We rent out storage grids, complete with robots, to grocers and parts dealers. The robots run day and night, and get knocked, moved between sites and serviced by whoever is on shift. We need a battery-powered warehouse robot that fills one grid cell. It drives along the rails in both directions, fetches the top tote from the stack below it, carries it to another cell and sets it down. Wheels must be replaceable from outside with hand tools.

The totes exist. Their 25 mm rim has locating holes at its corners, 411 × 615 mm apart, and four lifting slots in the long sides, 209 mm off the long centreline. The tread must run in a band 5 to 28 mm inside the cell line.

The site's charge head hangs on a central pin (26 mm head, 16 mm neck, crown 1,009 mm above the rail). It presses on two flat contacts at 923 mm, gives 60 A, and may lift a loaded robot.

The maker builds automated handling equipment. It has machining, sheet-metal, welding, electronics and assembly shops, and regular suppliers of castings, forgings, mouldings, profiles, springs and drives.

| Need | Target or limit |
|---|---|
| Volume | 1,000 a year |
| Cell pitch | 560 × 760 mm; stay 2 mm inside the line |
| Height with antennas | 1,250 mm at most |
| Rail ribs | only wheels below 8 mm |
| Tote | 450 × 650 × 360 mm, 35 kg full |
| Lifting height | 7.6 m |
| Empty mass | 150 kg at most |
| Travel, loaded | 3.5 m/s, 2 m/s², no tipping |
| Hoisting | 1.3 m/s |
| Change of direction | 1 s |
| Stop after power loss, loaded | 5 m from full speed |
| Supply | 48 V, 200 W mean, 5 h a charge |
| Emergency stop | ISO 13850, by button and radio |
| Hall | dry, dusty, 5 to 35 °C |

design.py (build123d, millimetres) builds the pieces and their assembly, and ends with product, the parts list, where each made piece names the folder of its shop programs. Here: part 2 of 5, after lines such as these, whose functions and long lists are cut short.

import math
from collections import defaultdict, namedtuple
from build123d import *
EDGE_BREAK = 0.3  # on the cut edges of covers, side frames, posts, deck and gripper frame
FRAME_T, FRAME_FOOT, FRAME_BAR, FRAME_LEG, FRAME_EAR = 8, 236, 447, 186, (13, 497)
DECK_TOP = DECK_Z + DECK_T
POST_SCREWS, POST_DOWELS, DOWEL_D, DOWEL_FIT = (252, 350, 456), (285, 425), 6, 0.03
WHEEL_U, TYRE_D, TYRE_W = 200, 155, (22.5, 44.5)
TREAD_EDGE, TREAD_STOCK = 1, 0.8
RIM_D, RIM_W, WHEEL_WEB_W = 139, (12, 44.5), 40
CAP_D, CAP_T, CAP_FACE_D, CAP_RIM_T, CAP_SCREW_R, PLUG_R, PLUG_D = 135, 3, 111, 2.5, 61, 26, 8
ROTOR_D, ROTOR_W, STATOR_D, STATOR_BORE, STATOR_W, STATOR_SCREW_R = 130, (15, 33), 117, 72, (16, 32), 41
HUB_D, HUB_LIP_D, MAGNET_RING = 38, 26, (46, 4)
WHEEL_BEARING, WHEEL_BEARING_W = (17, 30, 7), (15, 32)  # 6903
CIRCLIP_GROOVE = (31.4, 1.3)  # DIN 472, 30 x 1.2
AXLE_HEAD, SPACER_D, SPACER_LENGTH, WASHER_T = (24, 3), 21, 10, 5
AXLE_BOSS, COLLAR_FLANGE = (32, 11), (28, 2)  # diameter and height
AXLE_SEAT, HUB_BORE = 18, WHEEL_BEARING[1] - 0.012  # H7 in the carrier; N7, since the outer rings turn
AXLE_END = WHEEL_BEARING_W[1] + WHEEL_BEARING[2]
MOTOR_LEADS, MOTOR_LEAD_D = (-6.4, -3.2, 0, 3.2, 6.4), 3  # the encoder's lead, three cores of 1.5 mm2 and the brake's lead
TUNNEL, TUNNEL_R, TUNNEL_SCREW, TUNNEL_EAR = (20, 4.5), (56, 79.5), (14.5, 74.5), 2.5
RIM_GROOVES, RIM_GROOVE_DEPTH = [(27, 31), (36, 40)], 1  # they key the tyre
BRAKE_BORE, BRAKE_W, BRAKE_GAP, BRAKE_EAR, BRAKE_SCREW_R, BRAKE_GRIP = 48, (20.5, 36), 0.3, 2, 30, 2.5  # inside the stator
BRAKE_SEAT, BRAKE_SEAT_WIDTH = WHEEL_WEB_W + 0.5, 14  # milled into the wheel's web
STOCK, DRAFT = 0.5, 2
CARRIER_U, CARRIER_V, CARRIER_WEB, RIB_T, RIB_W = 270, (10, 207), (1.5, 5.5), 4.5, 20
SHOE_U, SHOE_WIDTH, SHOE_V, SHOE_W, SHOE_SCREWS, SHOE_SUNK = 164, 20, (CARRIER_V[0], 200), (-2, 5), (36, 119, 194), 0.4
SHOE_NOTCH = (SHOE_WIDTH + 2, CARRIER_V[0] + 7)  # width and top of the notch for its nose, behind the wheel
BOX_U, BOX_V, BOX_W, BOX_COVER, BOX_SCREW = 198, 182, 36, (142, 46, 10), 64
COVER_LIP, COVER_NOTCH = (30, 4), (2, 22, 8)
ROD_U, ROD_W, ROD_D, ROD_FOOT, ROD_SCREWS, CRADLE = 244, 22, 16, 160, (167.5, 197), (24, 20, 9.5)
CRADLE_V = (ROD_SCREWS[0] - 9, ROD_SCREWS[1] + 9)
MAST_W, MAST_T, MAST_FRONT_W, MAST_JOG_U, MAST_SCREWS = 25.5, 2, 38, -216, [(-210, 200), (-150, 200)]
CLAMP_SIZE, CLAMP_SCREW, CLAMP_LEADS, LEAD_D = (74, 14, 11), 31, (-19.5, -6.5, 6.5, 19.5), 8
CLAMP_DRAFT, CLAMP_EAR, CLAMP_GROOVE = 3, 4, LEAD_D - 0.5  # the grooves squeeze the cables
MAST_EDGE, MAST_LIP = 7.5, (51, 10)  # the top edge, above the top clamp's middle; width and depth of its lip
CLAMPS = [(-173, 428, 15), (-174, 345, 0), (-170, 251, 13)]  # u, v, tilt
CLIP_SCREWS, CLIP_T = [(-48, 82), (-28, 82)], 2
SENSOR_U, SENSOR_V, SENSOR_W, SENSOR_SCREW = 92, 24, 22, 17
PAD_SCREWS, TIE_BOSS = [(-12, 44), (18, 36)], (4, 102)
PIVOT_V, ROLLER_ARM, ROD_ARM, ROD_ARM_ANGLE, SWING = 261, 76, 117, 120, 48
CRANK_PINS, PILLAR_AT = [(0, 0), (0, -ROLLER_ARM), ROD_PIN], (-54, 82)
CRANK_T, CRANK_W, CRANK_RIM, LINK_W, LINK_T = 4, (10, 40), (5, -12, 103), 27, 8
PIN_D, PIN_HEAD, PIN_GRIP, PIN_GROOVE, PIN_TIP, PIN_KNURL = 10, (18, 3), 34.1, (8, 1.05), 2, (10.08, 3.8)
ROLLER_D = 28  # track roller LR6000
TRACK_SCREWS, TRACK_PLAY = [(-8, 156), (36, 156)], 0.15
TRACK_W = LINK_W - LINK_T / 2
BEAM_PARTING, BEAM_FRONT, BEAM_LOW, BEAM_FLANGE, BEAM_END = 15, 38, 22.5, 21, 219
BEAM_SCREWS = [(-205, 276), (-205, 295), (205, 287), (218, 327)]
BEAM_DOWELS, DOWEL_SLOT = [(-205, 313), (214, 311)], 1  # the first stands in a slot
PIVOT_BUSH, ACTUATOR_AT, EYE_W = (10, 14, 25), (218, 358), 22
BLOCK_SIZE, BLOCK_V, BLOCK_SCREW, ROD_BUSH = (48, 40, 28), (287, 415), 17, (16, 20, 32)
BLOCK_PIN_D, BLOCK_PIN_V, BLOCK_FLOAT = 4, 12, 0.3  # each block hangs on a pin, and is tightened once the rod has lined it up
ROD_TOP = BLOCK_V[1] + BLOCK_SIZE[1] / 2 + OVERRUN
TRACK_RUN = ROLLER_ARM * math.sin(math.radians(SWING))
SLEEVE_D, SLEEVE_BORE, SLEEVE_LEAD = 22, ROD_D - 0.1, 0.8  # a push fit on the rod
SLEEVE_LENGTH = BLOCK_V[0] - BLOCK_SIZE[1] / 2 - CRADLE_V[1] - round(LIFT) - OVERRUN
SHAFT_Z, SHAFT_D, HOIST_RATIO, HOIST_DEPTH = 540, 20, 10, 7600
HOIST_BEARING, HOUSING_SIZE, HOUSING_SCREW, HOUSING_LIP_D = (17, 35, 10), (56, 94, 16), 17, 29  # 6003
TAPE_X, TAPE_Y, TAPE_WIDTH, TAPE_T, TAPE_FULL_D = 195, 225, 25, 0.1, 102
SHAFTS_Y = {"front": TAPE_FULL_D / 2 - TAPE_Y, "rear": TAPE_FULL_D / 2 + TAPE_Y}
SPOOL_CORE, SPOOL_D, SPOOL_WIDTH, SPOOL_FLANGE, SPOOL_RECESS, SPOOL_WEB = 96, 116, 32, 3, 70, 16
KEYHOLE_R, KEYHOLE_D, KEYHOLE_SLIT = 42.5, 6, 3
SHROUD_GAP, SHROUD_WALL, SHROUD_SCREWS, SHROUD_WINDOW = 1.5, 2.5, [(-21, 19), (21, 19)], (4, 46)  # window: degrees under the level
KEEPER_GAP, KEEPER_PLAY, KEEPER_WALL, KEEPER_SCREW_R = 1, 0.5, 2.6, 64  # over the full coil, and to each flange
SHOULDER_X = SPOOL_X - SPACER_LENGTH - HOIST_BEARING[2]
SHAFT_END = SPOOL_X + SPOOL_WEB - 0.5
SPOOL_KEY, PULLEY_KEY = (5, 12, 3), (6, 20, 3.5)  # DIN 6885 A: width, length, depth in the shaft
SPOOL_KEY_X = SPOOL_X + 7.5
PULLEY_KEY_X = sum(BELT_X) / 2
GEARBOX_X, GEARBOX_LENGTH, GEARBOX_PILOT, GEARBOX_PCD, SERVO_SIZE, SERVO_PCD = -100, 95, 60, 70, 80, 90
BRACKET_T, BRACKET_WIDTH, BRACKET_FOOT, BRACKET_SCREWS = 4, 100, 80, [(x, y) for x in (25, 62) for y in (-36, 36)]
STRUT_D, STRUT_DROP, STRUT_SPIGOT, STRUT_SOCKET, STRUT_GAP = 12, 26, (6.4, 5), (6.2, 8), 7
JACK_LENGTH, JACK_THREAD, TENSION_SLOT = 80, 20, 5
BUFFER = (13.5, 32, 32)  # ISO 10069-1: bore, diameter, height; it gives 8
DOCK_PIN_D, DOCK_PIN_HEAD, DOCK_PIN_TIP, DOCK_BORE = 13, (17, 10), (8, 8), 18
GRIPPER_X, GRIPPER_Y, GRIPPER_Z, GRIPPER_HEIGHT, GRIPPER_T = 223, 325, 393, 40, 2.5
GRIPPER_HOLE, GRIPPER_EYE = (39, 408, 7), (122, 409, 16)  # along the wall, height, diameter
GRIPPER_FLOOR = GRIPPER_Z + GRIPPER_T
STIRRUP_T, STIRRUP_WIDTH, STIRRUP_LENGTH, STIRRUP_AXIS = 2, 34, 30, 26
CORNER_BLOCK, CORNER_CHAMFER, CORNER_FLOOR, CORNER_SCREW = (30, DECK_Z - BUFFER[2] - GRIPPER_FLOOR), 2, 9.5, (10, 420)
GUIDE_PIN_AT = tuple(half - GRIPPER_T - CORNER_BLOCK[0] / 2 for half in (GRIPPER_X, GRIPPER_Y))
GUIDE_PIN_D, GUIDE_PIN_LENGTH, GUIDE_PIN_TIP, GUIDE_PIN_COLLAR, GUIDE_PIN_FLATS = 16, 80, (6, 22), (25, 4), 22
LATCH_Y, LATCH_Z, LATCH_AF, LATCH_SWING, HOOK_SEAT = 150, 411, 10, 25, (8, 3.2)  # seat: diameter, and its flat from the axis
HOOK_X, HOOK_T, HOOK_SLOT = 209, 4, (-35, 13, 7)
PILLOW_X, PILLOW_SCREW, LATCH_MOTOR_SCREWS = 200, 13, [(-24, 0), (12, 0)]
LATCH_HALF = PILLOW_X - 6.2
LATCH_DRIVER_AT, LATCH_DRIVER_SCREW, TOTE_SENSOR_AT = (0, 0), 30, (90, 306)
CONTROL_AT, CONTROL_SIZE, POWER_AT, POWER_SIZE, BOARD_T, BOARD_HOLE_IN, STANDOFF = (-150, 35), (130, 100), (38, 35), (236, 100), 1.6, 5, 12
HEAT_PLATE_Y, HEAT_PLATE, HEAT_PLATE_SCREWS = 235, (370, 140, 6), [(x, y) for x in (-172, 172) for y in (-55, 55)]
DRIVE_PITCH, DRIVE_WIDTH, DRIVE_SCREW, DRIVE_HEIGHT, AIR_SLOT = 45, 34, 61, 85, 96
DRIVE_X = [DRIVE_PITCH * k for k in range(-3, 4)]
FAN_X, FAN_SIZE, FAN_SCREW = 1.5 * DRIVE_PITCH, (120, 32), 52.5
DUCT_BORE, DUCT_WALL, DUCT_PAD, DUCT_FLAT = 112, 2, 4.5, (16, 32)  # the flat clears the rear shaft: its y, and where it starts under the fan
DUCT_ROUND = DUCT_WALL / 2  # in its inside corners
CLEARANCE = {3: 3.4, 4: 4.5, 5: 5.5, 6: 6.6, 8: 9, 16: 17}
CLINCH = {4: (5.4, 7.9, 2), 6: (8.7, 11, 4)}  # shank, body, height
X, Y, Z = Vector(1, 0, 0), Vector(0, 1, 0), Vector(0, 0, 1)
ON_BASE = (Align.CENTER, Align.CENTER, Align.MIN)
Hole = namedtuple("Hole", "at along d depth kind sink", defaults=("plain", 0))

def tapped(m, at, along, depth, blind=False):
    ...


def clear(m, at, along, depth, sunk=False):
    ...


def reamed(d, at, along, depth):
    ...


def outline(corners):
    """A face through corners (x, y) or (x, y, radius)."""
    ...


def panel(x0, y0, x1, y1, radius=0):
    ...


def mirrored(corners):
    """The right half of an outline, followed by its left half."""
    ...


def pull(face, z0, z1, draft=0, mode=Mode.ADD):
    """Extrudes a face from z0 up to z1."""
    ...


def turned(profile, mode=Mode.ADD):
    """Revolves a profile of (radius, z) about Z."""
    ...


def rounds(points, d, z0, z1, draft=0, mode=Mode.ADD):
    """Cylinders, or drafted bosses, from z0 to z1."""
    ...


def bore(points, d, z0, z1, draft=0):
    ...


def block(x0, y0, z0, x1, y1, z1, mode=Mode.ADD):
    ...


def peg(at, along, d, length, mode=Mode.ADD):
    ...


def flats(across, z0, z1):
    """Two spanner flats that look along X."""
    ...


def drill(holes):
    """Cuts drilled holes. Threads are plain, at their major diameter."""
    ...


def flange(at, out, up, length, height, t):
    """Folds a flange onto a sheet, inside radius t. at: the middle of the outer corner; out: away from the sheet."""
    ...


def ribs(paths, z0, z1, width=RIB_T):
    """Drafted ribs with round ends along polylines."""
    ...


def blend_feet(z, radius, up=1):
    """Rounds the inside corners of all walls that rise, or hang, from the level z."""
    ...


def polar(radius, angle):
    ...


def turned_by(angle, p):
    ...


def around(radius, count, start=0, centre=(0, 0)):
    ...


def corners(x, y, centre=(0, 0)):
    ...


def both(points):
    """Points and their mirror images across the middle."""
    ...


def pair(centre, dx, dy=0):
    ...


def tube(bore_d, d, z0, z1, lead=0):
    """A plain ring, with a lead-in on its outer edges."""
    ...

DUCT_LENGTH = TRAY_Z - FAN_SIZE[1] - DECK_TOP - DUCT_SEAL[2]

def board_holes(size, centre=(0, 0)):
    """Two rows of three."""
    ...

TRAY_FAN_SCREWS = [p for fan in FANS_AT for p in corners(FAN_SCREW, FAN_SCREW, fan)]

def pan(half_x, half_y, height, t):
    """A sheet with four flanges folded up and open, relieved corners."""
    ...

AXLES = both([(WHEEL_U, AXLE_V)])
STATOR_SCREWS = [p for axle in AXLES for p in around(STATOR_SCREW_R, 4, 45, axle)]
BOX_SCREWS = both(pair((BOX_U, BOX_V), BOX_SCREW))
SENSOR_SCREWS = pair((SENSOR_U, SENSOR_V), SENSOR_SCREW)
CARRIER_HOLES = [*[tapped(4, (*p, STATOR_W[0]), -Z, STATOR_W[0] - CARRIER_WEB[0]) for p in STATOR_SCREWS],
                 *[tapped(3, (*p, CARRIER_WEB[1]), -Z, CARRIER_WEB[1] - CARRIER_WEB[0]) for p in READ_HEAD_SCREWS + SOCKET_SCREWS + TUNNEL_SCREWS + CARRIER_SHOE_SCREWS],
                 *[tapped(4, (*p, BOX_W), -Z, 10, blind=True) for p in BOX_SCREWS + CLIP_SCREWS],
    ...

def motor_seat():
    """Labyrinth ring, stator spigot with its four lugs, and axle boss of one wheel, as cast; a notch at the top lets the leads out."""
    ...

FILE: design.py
def carrier_casting():
    back, web = CARRIER_WEB
    (foot, top), (cradle, cradle_top, cradle_floor) = CARRIER_V, CRADLE
    low, high, edge = BOX_V - 21, BOX_V + 21, CARRIER_U - 3.5
    seat, (width, nose) = motor_seat(), SHOE_NOTCH
    notches = [(u + side * width / 2, v, radius) for u in (-SHOE_U, SHOE_U) for side, v, radius in ((-1, foot, 1.5), (-1, nose, 1), (1, nose, 1), (1, foot, 1.5))]
    with BuildPart() as part:
        pull(outline([(-CARRIER_U, foot, 5), *notches, (CARRIER_U, foot, 5), (CARRIER_U, top, 4), (122, top, 4), (112, 168, 10), (-28, 168, 10),
                      (-44, 142, 10), (-108, 142, 10), (-122, top, 4), (-CARRIER_U, top, 4)]), back, web, 3)
        with Locations(AXLES):
            add(seat)
        # stiffening ribs
        ribs([[(-148, 13), (148, 13)], [(-120, 116), (58, 116), (72, 102), (72, 24)], [(-108, 13), (-108, 58), (-46, 58), (-46, 13)],
              [(-8, 116), TRACK_SCREWS[0]], [(36, 116), TRACK_SCREWS[1]], [*TRACK_SCREWS, (120, 150)],
              *[[(side * 120, 13), (side * 120, 150), (side * 131, low)] for side in (-1, 1)],
              *[[(side * 244, 13.5), (side * edge, 13.5), (side * edge, 38)] for side in (-1, 1)],
              *[[(side * edge, 117), (side * edge, low)] for side in (-1, 1)]], web, RIB_W)
        # terminal boxes, each with the cradle of a guide rod
        for side in (-1, 1):
            walls = [[(131, high - 8), (131, low), (WHEEL_U - 12, low)], [(WHEEL_U + 12, low), (ROD_U - 11.5, low)], [(edge, low), (edge, high)]]
            ribs([[(side * u, v) for u, v in wall] for wall in walls], web, BOX_W, 5.2)
            ribs([[(side * 131, high - 8), (side * 131, high), (side * (ROD_U - 11.5), high)]], web, MAST_W, 4.8)
            for v in ROD_SCREWS:
                pull(panel(side * ROD_U - cradle / 2, v - 9, side * ROD_U + cradle / 2, v + 9, 3), web, cradle_top, DRAFT)
                pull(panel(side * ROD_U - 8.5, v - 6.2, side * ROD_U + 8.5, v + 6.2, 3), back, cradle_floor, 3, Mode.SUBTRACT)
            peg((side * ROD_U, CRADLE_V[0] - 1, ROD_W), Y, ROD_D - 2 * STOCK, 52, Mode.SUBTRACT)
        rounds(BOX_SCREWS, 9.3, web, BOX_W, 1)
        rounds(both(MAST_SCREWS), 10, web, MAST_W, DRAFT)
        rounds(CLIP_SCREWS, 9.3, web, BOX_W, 1)
        rounds(SENSOR_SCREWS, 10, web, SENSOR_W, DRAFT)
        rounds([TIE_BOSS], 15, web, RIB_W, DRAFT)
        # hollow bosses for the track and hollow pad for the measuring wheel
        rounds(TRACK_SCREWS, 22, web, TRACK_W + STOCK, DRAFT)
        pull(panel(-34, 22, 40, 62, 6), web, RIB_W, DRAFT)
        blend_feet(web, 0.6)
        bore(TRACK_SCREWS, 13.5, back, TRACK_W - 5, DRAFT)
        bore([TIE_BOSS], 8, RIB_W, web, DRAFT)
        bore(STATOR_SCREWS, 3.1, back, STATOR_W[0] - 3, 1)
        pull(panel(-30, 26, 36, 58, 3), back, RIB_W - 5.5, DRAFT, Mode.SUBTRACT)
        bore(AXLES, AXLE_HEAD[0] + 1.5, back, back + AXLE_HEAD[1], 5)
        bore(AXLES, AXLE_SEAT - 0.5, AXLE_BOSS[1] + STOCK, back, 1)
    return part.part


def make_carrier():
    casting = carrier_casting()
    with BuildPart() as part:
        add(casting)
        with Locations([(*axle, STATOR_W[0]) for axle in AXLES]):
            add(tube(STATOR_BORE - 0.04, STATOR_BORE + 24, 0, 5), mode=Mode.SUBTRACT)
        bore(AXLES, AXLE_BOSS[0] + 2, AXLE_BOSS[1], AXLE_BOSS[1] + 1)
        bore(AXLES, AXLE_SEAT, 0, AXLE_BOSS[1])
        bore(TRACK_SCREWS, 23, TRACK_W, TRACK_W + 1)
        for side in (-1, 1):
            peg((side * ROD_U, CRADLE_V[0] - 1, ROD_W), Y, ROD_D, 52, Mode.SUBTRACT)
        drill(CARRIER_HOLES)
    return part.part


CAP_SCREWS = around(CAP_SCREW_R, 4)
BRAKE_SCREWS, BRAKE_SEAT_R = around(BRAKE_SCREW_R, 3, 60), (BRAKE_BORE + BRAKE_SEAT_WIDTH - 1) / 2
WHEEL_HOLES = [*[tapped(3, (*p, RIM_W[1]), -Z, RIM_W[1] - WHEEL_WEB_W) for p in CAP_SCREWS + BRAKE_SCREWS],
               Hole(Vector(PLUG_R, 0, RIM_W[1]), -Z, PLUG_D, RIM_W[1] - WHEEL_WEB_W)]


def wheel_casting():
    (edge, face), rim, seat, hub, bearing = RIM_W, RIM_D / 2, ROTOR_D / 2, HUB_D / 2, WHEEL_BEARING[1] / 2
    lip, ring_top, edge, face = HUB_LIP_D / 2, edge + MAGNET_RING[1], edge - STOCK, face + STOCK
    with BuildPart() as part:
        turned([(rim + 0.4, face), (rim + 1, edge), (seat - 0.4, edge), (seat - 1.1, WHEEL_WEB_W, 1.5), (hub + 2, WHEEL_WEB_W, 1.5),
                (hub + 1.2, ring_top), (hub, ring_top), (hub - 0.15, edge), (bearing - 0.4, edge), (bearing - 1.1, AXLE_END - STOCK, 0.8), (lip - 0.4, AXLE_END - STOCK), (lip - 0.8, face)])
    return part.part


def make_wheel():
    """The motor's housing: the magnet ring is bonded in its rim, its hub holds both bearings, and its web carries the brake's armature."""
    (edge, face), rim, seat, bearing = RIM_W, RIM_D / 2, ROTOR_D / 2, HUB_BORE / 2
    groove, groove_top = CIRCLIP_GROOVE[0] / 2, WHEEL_BEARING_W[0]
    casting = wheel_casting()
    with BuildPart() as part:
        add(casting)
        turned([(0, edge - 1), (rim + 2, edge - 1), (rim + 2, face + 1), (0, face + 1), (0, face), (rim, face), (rim, edge), (0, edge)], Mode.SUBTRACT)
        turned([(seat - 5, edge), (seat + 0.5, edge), (seat, edge + 0.5), (seat, ROTOR_W[1]), (seat - 5, ROTOR_W[1])], Mode.SUBTRACT)
        turned([(0, edge), (bearing + 0.4, edge), (bearing, edge + 0.4), (bearing, groove_top - CIRCLIP_GROOVE[1]), (groove, groove_top - CIRCLIP_GROOVE[1]), (groove, groove_top),
                (bearing, groove_top), (bearing, AXLE_END), (HUB_LIP_D / 2, AXLE_END), (HUB_LIP_D / 2, face), (0, face)], Mode.SUBTRACT)
        for low, high in RIM_GROOVES:
            turned([(rim - RIM_GROOVE_DEPTH, low), (rim, low), (rim, high), (rim - RIM_GROOVE_DEPTH, high)], Mode.SUBTRACT)
        near, far = BRAKE_SEAT_R - BRAKE_SEAT_WIDTH / 2, BRAKE_SEAT_R + BRAKE_SEAT_WIDTH / 2
        turned([(near, WHEEL_WEB_W), (far, WHEEL_WEB_W), (far, BRAKE_SEAT), (near, BRAKE_SEAT)], Mode.SUBTRACT)
        drill(WHEEL_HOLES)
    return part.part


def rim_profile():
    """The rim under the tyre, from its outer edge inward, as (radius, z)."""
    rim, floor = RIM_D / 2, RIM_D / 2 - RIM_GROOVE_DEPTH
    grooves = [p for low, high in reversed(RIM_GROOVES) for p in ((rim, high), (floor, high), (floor, low), (rim, low))]
    return [(rim, TYRE_W[1]), *grooves, (rim, TYRE_W[0])]


def tyre_moulding():
    (inner, outer), tread = TYRE_W, TYRE_D / 2
    with BuildPart() as part:
        turned([(tread + TREAD_STOCK + 0.4, inner), (tread + TREAD_STOCK, outer - TREAD_EDGE - TREAD_STOCK), (tread - TREAD_EDGE, outer), *rim_profile()])
    return part.part


def make_tyre():
    """Polyurethane, moulded into the rim's grooves; its tread is cut afterwards, true to the bearing bore."""
    (inner, outer), tread, edge = TYRE_W, TYRE_D / 2, TREAD_EDGE
    with BuildPart() as part:
        turned([(tread - edge, inner), (tread, inner + edge), (tread, outer - edge), (tread - edge, outer), *rim_profile()])
    return part.part


CAP_HOLES = [clear(3, (*p, CAP_RIM_T), -Z, CAP_RIM_T, sunk=True) for p in CAP_SCREWS]


CAP_EDGE = [(CAP_FACE_D / 2, CAP_T), (CAP_FACE_D / 2 + 1, CAP_RIM_T), (CAP_D / 2, CAP_RIM_T)]


def cap_blank():
    with BuildPart() as part:
        Cylinder(CAP_D / 2, CAP_T, align=ON_BASE)
        bore([(PLUG_R, 0)], PLUG_D + 3, 0, CAP_T)
    return part.part


def make_wheel_cap():
    blank = cap_blank()
    with BuildPart() as part:
        add(blank)
        turned([*CAP_EDGE, (CAP_D / 2, CAP_T)], Mode.SUBTRACT)
        drill(CAP_HOLES)
    return part.part


AXLE_LENGTH = AXLE_END - 0.3 - CARRIER_WEB[0] - AXLE_HEAD[1]
AXLE_D, AXLE_PRESS = WHEEL_BEARING[0] - 0.01, AXLE_SEAT + 0.02  # g6, so that the wheel slides off; p6
AXLE_STEP = AXLE_BOSS[1] - 0.3 - CARRIER_WEB[0] - AXLE_HEAD[1]
END_THREAD = (6, 14)


def axle_profile():
    """From the tip to the underside of the head, as (radius, z)."""
    r, seat = AXLE_D / 2, AXLE_PRESS / 2
    return [(r - 0.8, AXLE_LENGTH), (r, AXLE_LENGTH - 0.8), (r, AXLE_STEP), (seat, AXLE_STEP - 1), (seat, 0)]


def make_axle():
    """Its end screw clamps bearings, collar and the carrier's boss against its head."""
    head = AXLE_HEAD[0] / 2
    with BuildPart() as part:
        turned([(0, AXLE_LENGTH), *axle_profile(), (head, 0), (head, -AXLE_HEAD[1]), (0, -AXLE_HEAD[1])])
        drill([tapped(END_THREAD[0], (0, 0, AXLE_LENGTH), -Z, END_THREAD[1], blind=True)])
    return part.part


COLLAR_BORE, COLLAR_LENGTH = WHEEL_BEARING[0] + 0.1, WHEEL_BEARING_W[0] - AXLE_BOSS[1]


def make_axle_collar():
    """The bearing's shoulder. It spreads the wheel's overhung load over the face of the boss."""
    (flange_d, t), r, nose = COLLAR_FLANGE, COLLAR_BORE / 2, SPACER_D / 2
    with BuildPart() as part:
        turned([(r, 0), (flange_d / 2, 0), (flange_d / 2, t), (nose, t), (nose, COLLAR_LENGTH), (r, COLLAR_LENGTH)])
    return part.part


def make_lead_tunnel():
    """Holds the motor's leads flat on the carrier where they pass under the rim, and closes the notch in the labyrinth ring. The origin is the axle."""
    (width, height), (start, end), (u, v) = TUNNEL, TUNNEL_R, TUNNEL_SCREW
    half = MOTOR_LEADS[-1] + MOTOR_LEAD_D / 2 + 0.2
    with BuildPart() as part:
        pull(panel(-width / 2, start, width / 2, end), 0, height, DRAFT)
        pull(panel(-u - 4.5, 2 * v - end, u + 4.5, end, 2), 0, TUNNEL_EAR, DRAFT)
        extrude(Plane.XZ * outline(mirrored([(half + 0.1, 0), (half, MOTOR_LEAD_D, 0.5)])), -end, mode=Mode.SUBTRACT)
        bore(pair((0, v), u), CLEARANCE[3], 0, TUNNEL_EAR)
    return part.part


SPACER_BORE = WHEEL_BEARING[0] + 0.25


def make_bearing_spacer():
    return tube(SPACER_BORE, SPACER_D, 0, SPACER_LENGTH, 0.3)


def make_end_washer():
    """Closes the axles, the guide rods and the hoist's shafts."""
    with BuildPart() as part:
        turned([(0, 0), (SPACER_D / 2, 0), (SPACER_D / 2, WASHER_T - 0.5), (SPACER_D / 2 - 0.5, WASHER_T), (0, WASHER_T)])
        drill([clear(6, (0, 0, WASHER_T), -Z, WASHER_T, sunk=True)])
    return part.part


ROD_LENGTH, ROD_FIT = ROD_TOP - ROD_FOOT, ROD_D - 0.04
ROD_HOLES = [tapped(6, (0, ROD_D / 2, v - ROD_FOOT), -Y, ROD_D) for v in ROD_SCREWS]


def make_guide_rod():
    r = ROD_FIT / 2
    with BuildPart() as part:
        turned([(0, 0), (r, 0), (r, ROD_LENGTH - 1), (r - 1, ROD_LENGTH), (0, ROD_LENGTH)])
        drill([*ROD_HOLES, tapped(END_THREAD[0], (0, 0, ROD_LENGTH), -Z, END_THREAD[1], blind=True)])
    return part.part


def make_stop_sleeve():
    """Meets the lower guide block if the carrier is pushed past its stroke."""
    r, inner = SLEEVE_D / 2, SLEEVE_BORE / 2
    with BuildPart() as part:
        turned([(inner + SLEEVE_LEAD, 0), (r, 0), (r, SLEEVE_LENGTH), (inner, SLEEVE_LENGTH), (inner, SLEEVE_LEAD)])
    return part.part


BLOCK_COUNTERBORE = (9.5, 5)


def make_guide_block():
    """The rod's axis is Z; the face that bears on the frame looks along +Y."""
    width, height, depth = BLOCK_SIZE
    with BuildPart() as part:
        Box(width, depth, height)
        drill([Hole(Vector(0, 0, -height / 2), Z, ROD_BUSH[1], height, "reamed", ROD_BUSH[1] + 1)])
        for x in (-BLOCK_SCREW, BLOCK_SCREW):
            drill([clear(5, (x, -depth / 2, 0), Y, depth), Hole(Vector(x, -depth / 2, 0), Y, *BLOCK_COUNTERBORE)])
        drill([Hole(Vector(BLOCK_SCREW, -depth / 2, BLOCK_PIN_V), Y, BLOCK_PIN_D + BLOCK_FLOAT, depth)])
    return part.part


def arm_edges(u):
    """Lower and upper edge of the beam's right arm."""
    return PIVOT_V - 21 + u * 32 / BEAM_END, PIVOT_V + 22 + u * 22 / BEAM_END


BEAM_HOLES = [*[clear(6, (*p, FRAME_T), Z, BEAM_FLANGE - FRAME_T) for p in BEAM_SCREWS],
              *[reamed(DOWEL_D + DOWEL_FIT, (*p, FRAME_T), Z, BEAM_FLANGE - FRAME_T) for p in BEAM_DOWELS], tapped(8, (*ACTUATOR_AT, FRAME_T), Z, BEAM_FLANGE - FRAME_T)]


GATE_CUTTER = 10
GATE_CUT = [(u, arm_edges(0)[0] + 0.3 - GATE_CUTTER / 2) for u in (-36, 0)]  # where the gate is milled off


def beam_casting():
    """A shallow V, hollow from behind. The left arm is low, so that the cables pass in front of it."""
    (low, high), (end_low, end_high), (ear_u, ear_v) = arm_edges(0), arm_edges(BEAM_END), ACTUATOR_AT
    base, hub = BEAM_PARTING, [(0, PIVOT_V)]
    with BuildPart() as part:
        pull(outline([(-42, low - 1, 3), (0, low, 20), (BEAM_END, end_low, 3), (BEAM_END, end_high, 3), (0, high, 20), (-42, high - 10, 3)]), base, BEAM_FRONT, DRAFT)
        pull(outline([(-36, low - 1), (-36, high - 10), (-80, 266, 30), (-135, 266, 20), (-191, 300, 3), (-191, 262, 3), (-142, 237, 20)]), base, BEAM_LOW, 3)
        pull(outline([(-186, 262), (-186, 296), (-196, 322, 5), (-BEAM_END, 322, 4), (-BEAM_END, 265, 4), (-196, 265, 5)]), base, BEAM_FLANGE, 3)
        pull(outline([(196, end_high - 6), (BEAM_END - 1, end_high - 6), (BEAM_END - 1, 309, 3), (ear_u + 12, 316, 5), (ear_u + 12, ear_v + 12, 12), (ear_u - 12, ear_v + 12, 12), (ear_u - 12, 314, 8)]), base, BEAM_FLANGE, 3)
        rounds(hub, 24, BEAM_FRONT, LINK_W + PIVOT_BUSH[2] / 2, 5)
        for u0, u1 in ((-37, -2), (2, 66), (70, 127), (131, 189)):
            (a, b), (c, d) = [(arm_edges(u) if u > 0 else (low, high + u * 10 / 42)) for u in (u0, u1)]
            pull(outline([(u0, a + 4.5, 3), (u1, c + 4.5, 3), (u1, d - 4.5, 3), (u0, b - 4.5, 3)]), base, BEAM_FRONT - 4, DRAFT, Mode.SUBTRACT)
        for pocket in ([(-46, 244, 3), (-46, 266, 3), (-88, 261, 3), (-88, 243, 3)], [(-92, 243, 3), (-92, 261, 3), (-136, 261, 8), (-186, 290, 3), (-186, 265, 3), (-141, 242, 8)]):
            pull(outline(pocket), base, BEAM_LOW - 4, 3, Mode.SUBTRACT)
        rounds(hub, 23, BEAM_FRONT - 4, base, DRAFT)
        blend_feet(BEAM_FRONT - 4, 1, -1)
        blend_feet(BEAM_LOW - 4, 0.8, -1)
        (a, b), (c, d) = arm_edges(193), arm_edges(BEAM_END - 4)
        pull(outline([(193, a + 4.5, 3), (BEAM_END - 4, c + 4.5, 3), (BEAM_END - 4, d - 4.5, 3), (193, b - 4.5, 3)]), BEAM_FLANGE, BEAM_FRONT, -DRAFT, Mode.SUBTRACT)
        rounds(BEAM_SCREWS[:3], 15, base, FRAME_T, 3)
        rounds(BEAM_DOWELS, 11.5, base, FRAME_T, 3)
        foot_v = BEAM_SCREWS[3][1]  # one broad, cored foot under the actuator's ear and its screw
        pull(panel(ear_u - 10, foot_v - 8, ear_u + 10, ear_v + 9, 9.5), FRAME_T, base, -3)
        pull(panel(ear_u - 6, foot_v + 6, ear_u + 6, ear_v - 6, 2), FRAME_T, base + 2, 2, Mode.SUBTRACT)
        bore(hub, PIVOT_BUSH[1] - 0.4, LINK_W + PIVOT_BUSH[2] / 2, base, 0.6)
        bore(BEAM_DOWELS, 5, FRAME_T, base + 3, 2)
        bore(BEAM_SCREWS + [ACTUATOR_AT], 6, FRAME_T, base + 3, 1.5)
    return part.part


def make_lift_beam():
    casting = beam_casting()
    with BuildPart() as part:
        add(casting)
        drill([Hole(Vector(0, PIVOT_V, LINK_W + PIVOT_BUSH[2] / 2), -Z, PIVOT_BUSH[1], PIVOT_BUSH[2], "reamed", PIVOT_BUSH[1] + 1)])
        with BuildSketch():
            SlotCenterPoint(Vector(GATE_CUT[0]) / 2 + Vector(GATE_CUT[1]) / 2, GATE_CUT[1], GATE_CUTTER)
            with Locations(BEAM_DOWELS[0]):
                SlotCenterToCenter(DOWEL_SLOT, DOWEL_D + DOWEL_FIT)
        extrude(amount=BEAM_FRONT + 5, mode=Mode.SUBTRACT)
        drill(BEAM_HOLES)
    return part.part


CRANK_HOLES = [reamed(PIN_D, (*p, CRANK_T), -Z, CRANK_T) for p in CRANK_PINS]  # through both cheeks at once, which then stay a pair


def make_crank_plate():
    """The outer cheek of the crank. Its round skirt guards the roller and the track."""
    x, y, radius = CRANK_RIM
    with BuildPart() as part:
        with BuildSketch():
            with Locations((x, y)):
                Circle(radius)
            add(outline([(-96.5, 5), (-40, 0), (14, 14), (14, 87, 5), (-38, 113, 14), (-67, 117, 13)]))
            add(outline([(14, 150), (14, 8, 14), (34, -14, 25), (91, -33), (88, -62, 60), (60, -115), (150, -115), (150, 150)]), mode=Mode.SUBTRACT)
            with Locations(Pos(-22, 32) * Rot(0, 0, -45)):
                SlotOverall(17, 6, mode=Mode.SUBTRACT)
        extrude(amount=CRANK_T)
        bore([(-43, 59), (53, -88)], 6, 0, CRANK_T)
        bore([PILLAR_AT], CLEARANCE[5], 0, CRANK_T)
        drill(CRANK_HOLES)
    return part.part


def make_inner_crank():
    with BuildPart() as part:
        with BuildSketch():
            add(outline(CRANK_PINS))
            offset(amount=13)
        extrude(amount=CRANK_T)
        bore([PILLAR_AT], CLEARANCE[5], 0, CRANK_T)
        drill(CRANK_HOLES)
    return part.part


PIN_FIT = PIN_D - 0.04
PIN_LENGTH = PIN_GRIP + PIN_GROOVE[1] + PIN_TIP


def make_pivot_pin():
    """The head bears on z = 0. The knurled neck under it is pressed into the cheek, so the pin turns only in its bush or eye; an E-clip DIN 6799 - 8 holds the tip."""
    r, head, groove, neck = PIN_FIT / 2, PIN_HEAD[0] / 2, PIN_GROOVE[0] / 2, PIN_KNURL[0] / 2
    with BuildPart() as part:
        turned([(0, PIN_HEAD[1]), (head, PIN_HEAD[1]), (head, 0), (neck, 0), (neck, -PIN_KNURL[1]), (r, -PIN_KNURL[1]), (r, -PIN_GRIP), (groove, -PIN_GRIP), (groove, -PIN_GRIP - PIN_GROOVE[1]),
                (r, -PIN_GRIP - PIN_GROOVE[1]), (r, 0.7 - PIN_LENGTH), (r - 0.7, -PIN_LENGTH), (0, -PIN_LENGTH)])
    return part.part


TRACK_V, TRACK_SLOT = PIVOT_V - ROLLER_ARM, ROLLER_D + TRACK_PLAY
TRACK_HOLES = [tapped(6, (*p, LINK_T), -Z, LINK_T) for p in TRACK_SCREWS]

def track_blank(stock):
    with BuildPart() as part:
        with BuildSketch():
            add(outline([(-26, 147, 6), (50, 147, 12), (84, 178, 12), (84, 209, 8), (-26, 209, 8)]))
            with Locations((TRACK_RUN / 2, TRACK_V)):
                SlotCenterToCenter(TRACK_RUN + 2, TRACK_SLOT - 2 * stock, mode=Mode.SUBTRACT)
        extrude(amount=LINK_T)
    return part.part


def make_track():
    blank = track_blank(0)
    with BuildPart() as part:
        add(blank)
        drill(TRACK_HOLES)
    return part.part


def cover_outline(inset):
    """A lip reaches down toward the tyre, and a notch in the upper edge shows the plugs."""
    x, y, (lip, step), (left, right, deep) = BOX_COVER[0] / 2 - inset, BOX_COVER[1] / 2 - inset, COVER_LIP, COVER_NOTCH
    outer, inner, slant = 3.5 - inset, 1 + inset, inset / 2
    return outline([*mirrored([(x, y, outer), (x, step - y, outer), (lip + 6 - slant, step - y, inner), (lip - slant, -y, outer)]),
                    (left - inset, y, outer), (left - inset, y - deep, inner), (right + inset, y - deep, inner), (right + inset, y, outer)])


def make_box_cover():
    depth, wall, screws = BOX_COVER[2], 2.5, pair((0, 0), BOX_SCREW)
    with BuildPart() as part:
        pull(cover_outline(0), 0, depth, DRAFT)
        pull(cover_outline(wall), 0, depth - wall, DRAFT, Mode.SUBTRACT)
        fillet(part.edges().filter_by_position(Axis.Z, depth - wall, depth), 0.6)
        rounds(screws, 12, depth - wall, 0, 1)
        bore(screws, 8.6, depth, 3, DRAFT)
        bore(screws, CLEARANCE[4], 0, 3)
        pull(panel(-56, -14, 56, 2, 2), depth - 0.5, depth, -5, Mode.SUBTRACT)
    return part.part


def clamp_point(clamp, along, above=0):
    u, v, tilt = clamp
    cos, sin = math.cos(math.radians(tilt)), math.sin(math.radians(tilt))
    return u + along * cos - above * sin, v + along * sin + above * cos


MAST_CLAMP_SCREWS = [clamp_point(clamp, side * CLAMP_SCREW) for clamp in CLAMPS for side in (-1, 1)]
MAST_TABS = [(214, 260), (318, 385)]


def make_cable_mast():
    """Rides on the carrier and holds the four wheel cables. Its top edge is folded back where they leave it, and two joggled tabs guard the left rod."""
    t, jog, edge = MAST_T, MAST_JOG_U, -CARRIER_U + 4
    root, tip, back = jog + 2 * t, jog - t, jog + 3 * t
    left = [p for low, high in reversed(MAST_TABS) for p in ((back, high), (root, high), (root, low), (back, low))]
    top = [(*clamp_point(CLAMPS[0], along, MAST_EDGE), 4) for along in (43, -37)]
    with BuildPart() as part:
        pull(outline([(jog, 194, 3), (-136, 194, 3), (-132, 262, 5), (-135, 345, 5), *top, (back, 400), *left, (back, 208), (jog, 208, 2)]), MAST_W, MAST_W + t)
        flange((*clamp_point(CLAMPS[0], 0, MAST_EDGE + 2 * t), MAST_W + t), Y.rotate(Axis.Z, CLAMPS[0][2]), -Z, *MAST_LIP, t)
        pull(panel(-197, 362, -154, 408, 5), MAST_W, MAST_W + t, mode=Mode.SUBTRACT)
        joggle = outline([(root, MAST_W), (jog, MAST_W, 2 * t), (jog, MAST_FRONT_W, t), (tip, MAST_FRONT_W), (tip, MAST_FRONT_W + t), (jog + t, MAST_FRONT_W + t, 2 * t), (jog + t, MAST_W + t, t), (root, MAST_W + t)])
        for low, high in MAST_TABS:
            extrude(Plane.XZ.offset(-low) * joggle, high - low, dir=Y)
        (low, high), (upper_low, upper_high) = MAST_TABS
        pull(outline([(tip, low), (tip, high), (edge, high, 3), (edge, low, 3)]), MAST_FRONT_W, MAST_FRONT_W + t)
        pull(outline([(tip, upper_low), (tip, upper_high), (tip - 3, upper_high), (tip - 5, 430, 3), (tip - 27, upper_high + 4), (edge, upper_high + 4, 3), (edge, upper_low, 3)]), MAST_FRONT_W, MAST_FRONT_W + t)
        for v0, v1 in ((low + 12, high - 8), (upper_low + 12, upper_high - 6)):
            pull(panel(edge + 9, v0, tip - 10, v1, 2), MAST_FRONT_W, MAST_FRONT_W + t, mode=Mode.SUBTRACT)
        bore([(tip - 11, 398)], 5, MAST_FRONT_W, MAST_FRONT_W + t)
        bore(MAST_SCREWS, CLEARANCE[4], MAST_W, MAST_W + t)
        bore(MAST_CLAMP_SCREWS, CLINCH[4][0], MAST_W, MAST_W + t)
    return part.part


def make_cable_clamp():
    length, width, height = CLAMP_SIZE
    screws, r = pair((0, 0), CLAMP_SCREW), LEAD_D / 2
    with BuildPart() as part:
        pull(panel(-length / 2, -width / 2, length / 2, width / 2, 3), 0, CLAMP_EAR, CLAMP_DRAFT)
        pull(panel(-CLAMP_LEADS[-1] - 7, -width / 2, CLAMP_LEADS[-1] + 7, width / 2), 0, height, CLAMP_DRAFT)
        blend_feet(CLAMP_EAR, 0.6)
        for u in CLAMP_LEADS:
            groove = outline([(u - r - 0.25, 0), (u + r + 0.25, 0), (u + r + 0.05, CLAMP_GROOVE, r), (u - r - 0.05, CLAMP_GROOVE, r)])
            extrude(Plane.XZ * groove, width, both=True, mode=Mode.SUBTRACT)
        for u in [(a + b) / 2 for a, b in zip(CLAMP_LEADS, CLAMP_LEADS[1:])]:
            pull(panel(u - 0.9, 2.6 - width / 2, u + 0.9, width / 2 - 2.6, 0.6), 4, height, -CLAMP_DRAFT, Mode.SUBTRACT)
        bore(screws, CLEARANCE[4], 0, CLAMP_EAR)
    return part.part


def make_cable_clip():
    """Keeps the right wheel's cables behind the crank."""
    u = (CLIP_SCREWS[0][0] + CLIP_SCREWS[1][0]) / 2
    with BuildPart() as part:
        pull(outline([(u + x, *rest) for x, *rest in mirrored([(20, 72, 3), (20, 112, 4), (11, 124, 4), (14, 141, 3)])]), 0, CLIP_T)
        pull(panel(u - 9, 98, u + 9, 104, 3), 0, CLIP_T, mode=Mode.SUBTRACT)
        bore(CLIP_SCREWS, CLEARANCE[4], 0, CLIP_T)
    return part.part


# ======================================================================== hoist

SHAFT_SEAT = HOIST_BEARING[0] + 0.01  # m5, since the inner rings turn
SHAFT_KEYWAYS = [(SPOOL_KEY_X, HOIST_BEARING[0], SPOOL_KEY), (-SPOOL_KEY_X, HOIST_BEARING[0], SPOOL_KEY), (PULLEY_KEY_X, SHAFT_D, PULLEY_KEY)]


def make_hoist_shaft():
    r, seat = SHAFT_D / 2, SHAFT_SEAT / 2
    half = [(r, SHOULDER_X - 0.5), (r - 0.5, SHOULDER_X), (seat, SHOULDER_X), (seat, SHAFT_END - 0.8), (seat - 0.8, SHAFT_END), (0, SHAFT_END)]
    with BuildPart() as part:
        turned(half + [(radius, -z) for radius, z in reversed(half)])
        for z, d, (width, length, depth) in SHAFT_KEYWAYS:
            with BuildSketch(Plane((d / 2 - depth, 0, z), x_dir=Z, z_dir=X)):
                SlotOverall(length, width)
            extrude(amount=depth + 1, mode=Mode.SUBTRACT)
        drill([tapped(END_THREAD[0], (0, 0, side * SHAFT_END), Z * -side, END_THREAD[1], blind=True) for side in (-1, 1)])
    return part.part


JACK_RELIEF = (HOUSING_SIZE[0] - JACK_THREAD) / 2
HOUSING_DROP, HOUSING_BORE = SHAFT_Z - DECK_TOP, HOIST_BEARING[1] + 0.012  # H7; the shroud keeps the outer ring in
HOUSING_HOLES = [*[tapped(6, (side * HOUSING_SCREW, -HOUSING_DROP, HOUSING_SIZE[2] / 2), Y, 16, blind=True) for side in (-1, 1)],
                 *[tapped(4, (*p, HOUSING_SIZE[2]), -Z, 10, blind=True) for p in SHROUD_SCREWS]]


def make_bearing_housing():
    """The cross hole takes the strut's spigot from either side, or the jack screw in its tapped middle."""
    width, height, t = HOUSING_SIZE
    r, floor = HOUSING_BORE / 2, t - HOIST_BEARING[2]
    with BuildPart() as part:
        block(-width / 2, -HOUSING_DROP, 0, width / 2, height - HOUSING_DROP, t)
        turned([(0, 0), (HOUSING_LIP_D / 2, 0), (HOUSING_LIP_D / 2, floor), (r, floor), (r, t - 0.5), (r + 0.5, t), (0, t)], Mode.SUBTRACT)
        for side in (-1, 1):
            drill([clear(6, (side * width / 2, -STRUT_DROP, t / 2), X * -side, JACK_RELIEF)])
        drill([tapped(6, (JACK_THREAD / 2, -STRUT_DROP, t / 2), -X, JACK_THREAD)])
        drill(HOUSING_HOLES)
    return part.part


STRUT_LENGTH = SHAFTS_Y["rear"] - SHAFTS_Y["front"] - HOUSING_SIZE[0] - STRUT_GAP + STRUT_SPIGOT[1]


def make_belt_strut():
    """Takes the belts' pull off the deck. It is short enough to drop in between the housings once the belts are on.
    A jack screw through the front housing enters its socket and tensions both belts, since the motor floats between them."""
    r, spigot, shoulder = STRUT_D / 2, STRUT_SPIGOT[0] / 2, STRUT_LENGTH - STRUT_SPIGOT[1]
    with BuildPart() as part:
        turned([(0, 0), (r, 0), (r, shoulder), (spigot, shoulder), (spigot, STRUT_LENGTH - 0.5), (spigot - 0.5, STRUT_LENGTH), (0, STRUT_LENGTH)])
        drill([Hole(Vector(), Z, *STRUT_SOCKET, sink=STRUT_SOCKET[0] + 2)])
    return part.part


SPOOL_BORE, SPOOL_KEYWAY = HOIST_BEARING[0] + 0.03, HOIST_BEARING[0] / 2 + 2.3
SPOOL_HOLES = [Hole(Vector(-KEYHOLE_R, 0, SPOOL_WIDTH), -Z, KEYHOLE_D, SPOOL_WIDTH)]


def make_spool():
    """The pin in the tape's end slides into a keyhole under the core; over three turns stay on at full depth."""
    r, core, rim, recess = SPOOL_BORE / 2, SPOOL_CORE / 2, SPOOL_D / 2, SPOOL_RECESS / 2
    with BuildPart() as part:
        turned([(r, 0), (rim, 0), (rim, SPOOL_FLANGE), (core, SPOOL_FLANGE), (core, SPOOL_WIDTH - SPOOL_FLANGE), (rim, SPOOL_WIDTH - SPOOL_FLANGE),
                (rim, SPOOL_WIDTH), (recess, SPOOL_WIDTH), (recess, SPOOL_WEB), (r, SPOOL_WEB)])
        block(0, -SPOOL_KEY[0] / 2, 0, SPOOL_KEYWAY, SPOOL_KEY[0] / 2, SPOOL_WEB, Mode.SUBTRACT)
        drill(SPOOL_HOLES)
        block(-KEYHOLE_R, -KEYHOLE_SLIT / 2, 0, -rim, KEYHOLE_SLIT / 2, SPOOL_WIDTH, Mode.SUBTRACT)
    return part.part


SHROUD_DEPTH, SHROUD_BORE = SPACER_LENGTH + SPOOL_FLANGE + KEEPER_PLAY, SPOOL_D + 2 * SHROUD_GAP
SHROUD_TURN, WINDOW_HALF = 90 - sum(SHROUD_WINDOW) / 2, (SHROUD_WINDOW[1] - SHROUD_WINDOW[0]) / 2
KEEPER_HALF, KEEPER_WIDTH = (179 - WINDOW_HALF) / 2, SPOOL_WIDTH - 2 * (SPOOL_FLANGE + KEEPER_PLAY)
KEEPER_TURNS = [side * (WINDOW_HALF + KEEPER_HALF) - 90 for side in (-1, 1)]
KEEPER_SCREWS = [polar(KEEPER_SCREW_R, side * (KEEPER_HALF - 8)) for side in (-1, 1)]
SHROUD_BOSSES = [turned_by(turn, p) for turn in KEEPER_TURNS for p in KEEPER_SCREWS]


def shroud_window():
    """Keeps the rim off the tape's edge."""
    with BuildPart() as part:
        pull(outline([polar(r, side * WINDOW_HALF - 90) for r, side in ((SPOOL_CORE / 2, -1), (SPOOL_D, -1), (SPOOL_D, 1), (SPOOL_CORE / 2, 1))]), 0, SPOOL_FLANGE, 3)
    return part.part


def make_spool_shroud():
    """A cup over the spool's inner flange, which carries the two tape keepers. Its rim is at z = 0, with the window toward -Y; it has a pair of holes for either end of a shaft."""
    floor, window = SHROUD_DEPTH - SHROUD_WALL, shroud_window()
    with BuildPart() as part:
        rounds([(0, 0)], SHROUD_BORE + 2 * SHROUD_WALL, 0, SHROUD_DEPTH, 1)
        bore([(0, 0)], SHROUD_BORE, 0, floor, 1)
        fillet(part.edges().filter_by_position(Axis.Z, floor, floor), 1)
        fillet(part.edges().filter_by_position(Axis.Z, SHROUD_DEPTH, SHROUD_DEPTH), 1 + SHROUD_WALL)
        rounds(SHROUD_BOSSES, 7.8, 0, SHROUD_DEPTH, 1)
        add(window, mode=Mode.SUBTRACT)
        bore(SHROUD_BOSSES, 2.8, 0, SHROUD_DEPTH, 0.5)
        bore([(0, 0)], HOIST_BEARING[1] - 4, floor, SHROUD_DEPTH)
        bore([turned_by(side * SHROUD_TURN, p) for side in (-1, 1) for p in SHROUD_SCREWS], CLEARANCE[4], floor, SHROUD_DEPTH)
    return part.part


KEEPER_R = TAPE_FULL_D / 2 + KEEPER_GAP


def make_tape_keeper():
    """Two of them ring the coil between the flanges, 6 under their rims. A slack tape cannot open past them: it runs out by the window."""
    def band(inner, outer):
        r, width = (inner + outer) / 2, outer - inner
        half = KEEPER_HALF - math.degrees(width / 2 / r)
        with BuildSketch() as sketch:
            SlotArc(Edge.make_three_point_arc(polar(r, -half), (r, 0), polar(r, half)), width)
        return sketch.sketch

    shoe, foot = band(KEEPER_R, KEEPER_R + KEEPER_WALL), band(KEEPER_R + KEEPER_WALL / 2, SHROUD_BORE / 2 + SHROUD_WALL)
    with BuildPart() as part:
        pull(shoe, 0, KEEPER_WIDTH, 0.6)
        pull(foot, 0, SHROUD_WALL)
        _, root = part.edges().filter_by_position(Axis.Z, SHROUD_WALL - 0.01, SHROUD_WALL + 0.01).sort_by(SortBy.LENGTH, reverse=True)[:2]  # the foot's rim, and the shoe's root
        fillet(root, KEEPER_WALL / 2)
        rounds(KEEPER_SCREWS, 9, 0, SHROUD_WALL)
        bore(KEEPER_SCREWS, 3.8, 0, SHROUD_WALL)
    return part.part


BRACKET_AXIS = SHAFT_Z - DECK_TOP
GEARBOX_SCREWS = around(GEARBOX_PCD / 2, 4, 45)
BRACKET_HOLES = [clear(6, (-BRACKET_T, y, BRACKET_AXIS + z), X, BRACKET_T) for y, z in GEARBOX_SCREWS]


def make_motor_bracket():
    t = BRACKET_T
    with BuildPart() as part:
        pull(outline([(t, -BRACKET_WIDTH / 2), (BRACKET_FOOT, -BRACKET_WIDTH / 2, 6), (BRACKET_FOOT, BRACKET_WIDTH / 2, 6), (t, BRACKET_WIDTH / 2)]), 0, t)
        flange((-t, 0, 0), -X, Z, BRACKET_WIDTH, BRACKET_AXIS + 44, t)
        drill([Hole(Vector(0, 0, BRACKET_AXIS), -X, GEARBOX_PILOT + 0.3, t), *BRACKET_HOLES])
        bore(BRACKET_SCREWS, CLINCH[6][0], 0, t)
    return part.part


def dock_pin_profile():
    """From the end that bears on the deck to the tip, as (radius, z)."""
    (head, land), (tip, taper), neck = DOCK_PIN_HEAD, DOCK_PIN_TIP, BUFFER[2]
    return [(DOCK_PIN_D / 2, 0), (DOCK_PIN_D / 2, -neck), (head / 2, -neck), (head / 2, -neck - land), (tip / 2, -neck - land - taper)]


def make_dock_pin():
    """Carries a buffer under the deck. Its head enters a corner block, and holds the raised gripper while the robot drives."""
    profile = dock_pin_profile()
    with BuildPart() as part:
        turned([(0, 0), *profile, (0, profile[-1][1])])
        drill([tapped(END_THREAD[0], (0, 0, 0), -Z, END_THREAD[1], blind=True)])
    return part.part


# ======================================================================== gripper

GRIPPER_UNIT_SCREWS = [*[p for centre in corners(PILLOW_X, LATCH_Y) for p in pair(centre, 0, PILLOW_SCREW)],
                       *[(0, side * (LATCH_Y + along)) for along, _ in LATCH_MOTOR_SCREWS for side in (-1, 1)], *pair(LATCH_DRIVER_AT, 0, LATCH_DRIVER_SCREW)]
WALL_SCREWS = [both([(at - CORNER_SCREW[0], CORNER_SCREW[1])]) for at in GUIDE_PIN_AT]  # on an end wall, on a side wall


def wall_holes(out, reach, screws):
    """The screws are countersunk, so that nothing stands proud of the walls; the open holes have their edges broken."""
    def at(u, z):
        return out * reach + Z.cross(out) * u + Z * (z - GRIPPER_Z)

    (along, *hole), (eye_along, *eye) = GRIPPER_HOLE, GRIPPER_EYE
    return [*[Hole(at(u, z), -out, d, GRIPPER_T, sink=d + 2 * EDGE_BREAK) for u, z, d in ((-along, *hole), (along, *hole), (-eye_along, *eye))],
            *[clear(3, at(*p), -out, GRIPPER_T, sunk=True) for p in screws]]


GRIPPER_HOLES = [hole for side in (-1, 1) for hole in wall_holes(Y * side, GRIPPER_Y, WALL_SCREWS[0]) + wall_holes(X * side, GRIPPER_X, WALL_SCREWS[1])]


def make_gripper_frame():
    t, (back, ahead, width) = GRIPPER_T, HOOK_SLOT
    with BuildPart() as part:
        pan(GRIPPER_X, GRIPPER_Y, GRIPPER_HEIGHT, t)
        for x, y in corners(HOOK_X, LATCH_Y):
            out = math.copysign(1, y)
            block(x - width / 2, y + out * back, 0, x + width / 2, y + out * ahead, t, Mode.SUBTRACT)
        for side in (-1, 1):
            pull(panel(side * 100 - 50, -100, side * 100 + 50, 100, 25), 0, t, mode=Mode.SUBTRACT)
            pull(panel(-110, side * 235 - 40, 110, side * 235 + 40, 25), 0, t, mode=Mode.SUBTRACT)
        bore(GRIPPER_UNIT_SCREWS, CLEARANCE[4], 0, t)
        bore(corners(*GUIDE_PIN_AT) + corners(TAPE_X, TAPE_Y), CLEARANCE[6], 0, t)
        bore([TOTE_SENSOR_AT], 12.4, 0, t)
        drill(GRIPPER_HOLES)
    return part.part


STIRRUP_HOLES = [reamed(PIN_D, (STIRRUP_WIDTH / 2, 0, STIRRUP_AXIS), -X, STIRRUP_WIDTH)]


def make_tape_stirrup():
    """Its pin passes through the thimble in the tape's welded eye. Two nuts set it on the load cell's stud: the gripper is levelled here."""
    t, half, y, root = STIRRUP_T, STIRRUP_WIDTH / 2, STIRRUP_LENGTH / 2, 12
    with BuildPart() as part:
        block(2 * t - half, -y, 0, half - 2 * t, y, t)
        for side in (-1, 1):
            flange((side * half, 0, 0), X * side, Z, STIRRUP_LENGTH, root, t)
            extrude(Plane.YZ.offset(side * half) * outline(mirrored([(y, root), (y, STIRRUP_AXIS + 11, 10)])), t, dir=X * -side)
        bore([(0, 0)], CLEARANCE[6], 0, t)
        drill(STIRRUP_HOLES)
    return part.part


CORNER_HOLES = [clear(6, (0, 0, 0), Z, CORNER_FLOOR),
                *[tapped(3, out * CORNER_BLOCK[0] / 2 - other * CORNER_SCREW[0] + Z * (CORNER_SCREW[1] - GRIPPER_FLOOR), -out, 7, blind=True) for out, other in ((X, Y), (Y, X))]]
DOCK_LEAD = 1.5


def make_corner_block():
    """Ties two walls of the gripper together and carries a guide pin. Its top meets a buffer, and its bore takes the dock pin."""
    side, height = CORNER_BLOCK
    with BuildPart() as part:
        Box(side, side, height, align=ON_BASE)
        chamfer(part.edges().group_by(Axis.Z)[0], CORNER_CHAMFER)
        drill([Hole(Vector(0, 0, height), -Z, DOCK_BORE, height - CORNER_FLOOR, sink=DOCK_BORE + 2 * DOCK_LEAD), *CORNER_HOLES])
    return part.part


GUIDE_PIN_THREAD = (6, 16)


def make_guide_pin():
    """The gripper lands on the four collars, which keep the sensor and the screw heads off the tote's rim."""
    r, (tip, taper), (collar, t) = GUIDE_PIN_D / 2, GUIDE_PIN_TIP, GUIDE_PIN_COLLAR
    with BuildPart() as part:
        turned([(0, 0), (collar / 2 - 0.5, 0), (collar / 2, -0.5), (collar / 2, -t), (r, -t), (r, taper - GUIDE_PIN_LENGTH), (tip / 2, -GUIDE_PIN_LENGTH), (0, -GUIDE_PIN_LENGTH)])
        flats(GUIDE_PIN_FLATS, -t, 0)
        drill([tapped(GUIDE_PIN_THREAD[0], (0, 0, 0), -Z, GUIDE_PIN_THREAD[1], blind=True)])
    return part.part


LATCH_FIT, HOOK_FIT, HOOK_THREAD = LATCH_AF - 0.06, HOOK_SEAT[0] - 0.05, (4, 10)
LATCH_SHOULDER, LATCH_END = HOOK_X - HOOK_T / 2, HOOK_X + HOOK_T / 2 - 0.2


def latch_end_profile():
    """From the tip to the hexagon, as (radius, z)."""
    r, seat = LATCH_FIT / 2, HOOK_FIT / 2
    return [(seat - 0.4, LATCH_END), (seat, LATCH_END - 0.4), (seat, LATCH_SHOULDER), (r, LATCH_SHOULDER), (r, LATCH_HALF)]


def make_latch_shaft():
    """The hexagon's ends run against the pillow blocks. Each hook is screwed against a shoulder, on a flat."""
    half = [(0, LATCH_END), *latch_end_profile()]
    with BuildPart() as part:
        with BuildSketch():
            RegularPolygon(LATCH_AF / 2, 6, major_radius=False, rotation=30)
        extrude(amount=LATCH_HALF, both=True)
        turned(half + [(radius, -z) for radius, z in reversed(half)])
        for side in (-1, 1):
            block(-LATCH_AF, HOOK_SEAT[1], side * LATCH_SHOULDER, LATCH_AF, LATCH_AF, side * LATCH_END, Mode.SUBTRACT)
        drill([tapped(HOOK_THREAD[0], (0, 0, side * LATCH_END), Z * -side, HOOK_THREAD[1], blind=True) for side in (-1, 1)])
    return part.part


def make_hook():
    """Dips through a slot in the tote's rim, and reaches 13 under the slot's end, 20 below its top. The toe lies under the pivot, so the tote's weight cannot open it."""
    d, flat = HOOK_SEAT
    with BuildPart() as part:
        with BuildSketch():
            add(outline([(11, 11, 10), (-19, 11, 12), (-19, -55, 8), (4, -55, 3), (9, -44, 1.5), (-9, -44, 2), (-9, -13, 4), (11, -10, 8)]))
            add(Circle(d / 2 + 0.05, mode=Mode.PRIVATE) & panel(-d, -d, d, flat + 0.05), mode=Mode.SUBTRACT)
        extrude(amount=HOOK_T)
    return part.part


# ======================================================================== electrics that the maker makes

DRIVE_SCREWS = [p for x in DRIVE_X for p in pair((x, 0), 0, DRIVE_SCREW)]
HEAT_PLATE_HOLES = [*[tapped(4, (*p, HEAT_PLATE[2]), -Z, HEAT_PLATE[2]) for p in DRIVE_SCREWS + [(x, y - HEAT_PLATE_Y) for x, y in TRAY_FAN_SCREWS]],
                    *[clear(4, (*p, HEAT_PLATE[2]), -Z, HEAT_PLATE[2]) for p in HEAT_PLATE_SCREWS]]


def make_heat_plate():
    """The fans under the tray blow up through these slots and the drives' fins. The air passes the battery, and leaves downward behind the panels, past the sills."""
    with BuildPart() as part:
        with BuildSketch():
            RectangleRounded(*HEAT_PLATE[:2], 6)
            with GridLocations(DRIVE_PITCH, 0, len(DRIVE_X) - 1, 1):
                SlotOverall(AIR_SLOT, DRIVE_PITCH - DRIVE_WIDTH, rotation=90, mode=Mode.SUBTRACT)
        extrude(amount=HEAT_PLATE[2])
        drill(HEAT_PLATE_HOLES)
    return part.part


def duct_body(inset):
    """A drafted tube, cut back to a flat behind; inset: how far inside the duct's skin."""
    (flat, start), half, lean = DUCT_FLAT, FAN_SIZE[0] / 2, math.tan(math.radians(1))
    y, z = flat - inset, start - 0.55 * inset
    with BuildPart() as part:
        rounds([(0, 0)], DUCT_BORE + 2 * (DUCT_WALL - inset), 0, DUCT_LENGTH, 1)
        relief = outline([(half, DUCT_PAD - 1.2 * inset), (half, DUCT_LENGTH), (y - (DUCT_LENGTH - z) * lean, DUCT_LENGTH), (y, z, 4 + inset)])
        extrude(Plane.YZ * relief, half, both=True, mode=Mode.SUBTRACT)
        rim = part.faces().filter_by(GeomType.CONE).edges().filter_by(lambda edge: 0.01 < edge.center().Z < DUCT_LENGTH - 0.01 and edge.center().Y > 1)
        fillet(rim, DUCT_ROUND + DUCT_WALL - inset)
    return part.part


def make_fan_duct():
    """Joins a fan's inlet to the slots in the deck, so that it draws only the hall's air from under the robot. Its flange is at z = 0, and Z points down."""
    half, screws, skin, room = FAN_SIZE[0] / 2, corners(FAN_SCREW, FAN_SCREW), duct_body(0), duct_body(DUCT_WALL)
    with BuildPart() as part:
        pull(panel(-half, -half, half, half, 4), 0, DUCT_WALL)
        add(skin)
        fillet(part.faces().filter_by(GeomType.CONE).edges().filter_by_position(Axis.Z, DUCT_WALL - 0.01, DUCT_WALL + 0.01), DUCT_ROUND)
        add(room, mode=Mode.SUBTRACT)
        fillet(part.faces().sort_by(Axis.Z)[0].inner_wires()[0].edges(), DUCT_WALL)  # the mouth flares to the fan's bore
        rounds(screws, 9, DUCT_WALL, DUCT_PAD, DRAFT)
        bore(screws, CLEARANCE[4], 0, DUCT_PAD)
    return part.part


def bare_board(size):
    with BuildPart() as part:
        with BuildSketch():
            Rectangle(*size)
        extrude(amount=BOARD_T)
        bore(board_holes(size), 3.2, 0, BOARD_T)
    return part.part


def make_controller_board():
    return bare_board(CONTROL_SIZE)


def make_power_board():
    return bare_board(POWER_SIZE)


# ======================================================================== standard parts

SOCKET_HEADS = {"cap": {3: (5.5, 2.5), 4: (7, 3), 5: (8.5, 4), 6: (10, 5)}, "button": {3: (5.7, 2), 4: (7.6, 2.5), 5: (9.5, 3), 6: (10.5, 4)},
                "sunk": {3: (6.72, 2), 4: (8.96, 2.5), 6: (13.44, 4)}}  # head diameter, key
SCREW_NAMES = {"cap": ("Cap screw", "ISO4762"), "button": ("Button screw", "ISO7380"), "sunk": ("Countersunk screw", "ISO10642")}


def hexagon(flats, z0, z1, mode=Mode.ADD):
    pull(outline(around(flats / math.sqrt(3), 6)), z0, z1, mode=mode)


def make_screw(kind, m, length):
    (d, key), r, tip = SOCKET_HEADS[kind][m], m / 2, m / 10
    head, top, socket = {"cap": ([(r, 0), (d / 2, 0), (d / 2, 0.9 * m), (d / 2 - tip, m)], m, 0.55 * m),
                         "button": ([(r, 0), (d / 2, 0), (d / 2, 0.08 * m), (0.45 * d, 0.24 * m), (0.23 * d, 0.55 * m)], 0.55 * m, 0.33 * m),
                         "sunk": ([(r, r - d / 2), (d / 2, 0)], 0, 0.4 * m)}[kind]
    with BuildPart() as part:
        turned([(0, -length), (r - tip, -length), (r, tip - length), *head, (0, top)])
        hexagon(key, top - socket, top, Mode.SUBTRACT)
    return part.part


JACK_SCREW, JACK_HEAD = f"Cap screw M6x{JACK_LENGTH}", (10, 4)  # across the flats, height


def make_jack_screw():
    """ISO 4017, threaded up to its hexagon head: the housing's thread and the lock nut both lie far from the tip."""
    with BuildPart() as part:
        turned([(0, -JACK_LENGTH), (2.4, -JACK_LENGTH), (3, 0.6 - JACK_LENGTH), (3, 0), (0, 0)])
        hexagon(JACK_HEAD[0], 0, JACK_HEAD[1])
    return part.part


def make_set_screw():
    with BuildPart() as part:
        turned([(0, -8), (1.9, -8), (2.5, -7.4), (2.5, 0), (0, 0)])
        hexagon(2.5, -3, 0, Mode.SUBTRACT)
    return part.part


def make_tapping_screw(d, length):
    head, height = {3.5: (6.6, 2.9), 4.2: (8, 3.4)}[d]
    with BuildPart() as part:
        turned([(0, -length), (d / 10, -length), (d / 2, 0.8 * d - length), (d / 2, 0), (head / 2, 0), (head / 2, 0.58 * height), (0.34 * head, height), (0, height)])
        block(-head / 4, -0.5, 0.47 * height, head / 4, 0.5, height, Mode.SUBTRACT)
        block(-0.5, -head / 4, 0.47 * height, 0.5, head / 4, height, Mode.SUBTRACT)
    return part.part


def make_nut(m, flats, height, collar=0):
    with BuildPart() as part:
        hexagon(flats, 0, height)
        if collar:
            rounds([(0, 0)], 0.9 * flats, height, height + collar)
        bore([(0, 0)], m, 0, height + collar)
    return part.part
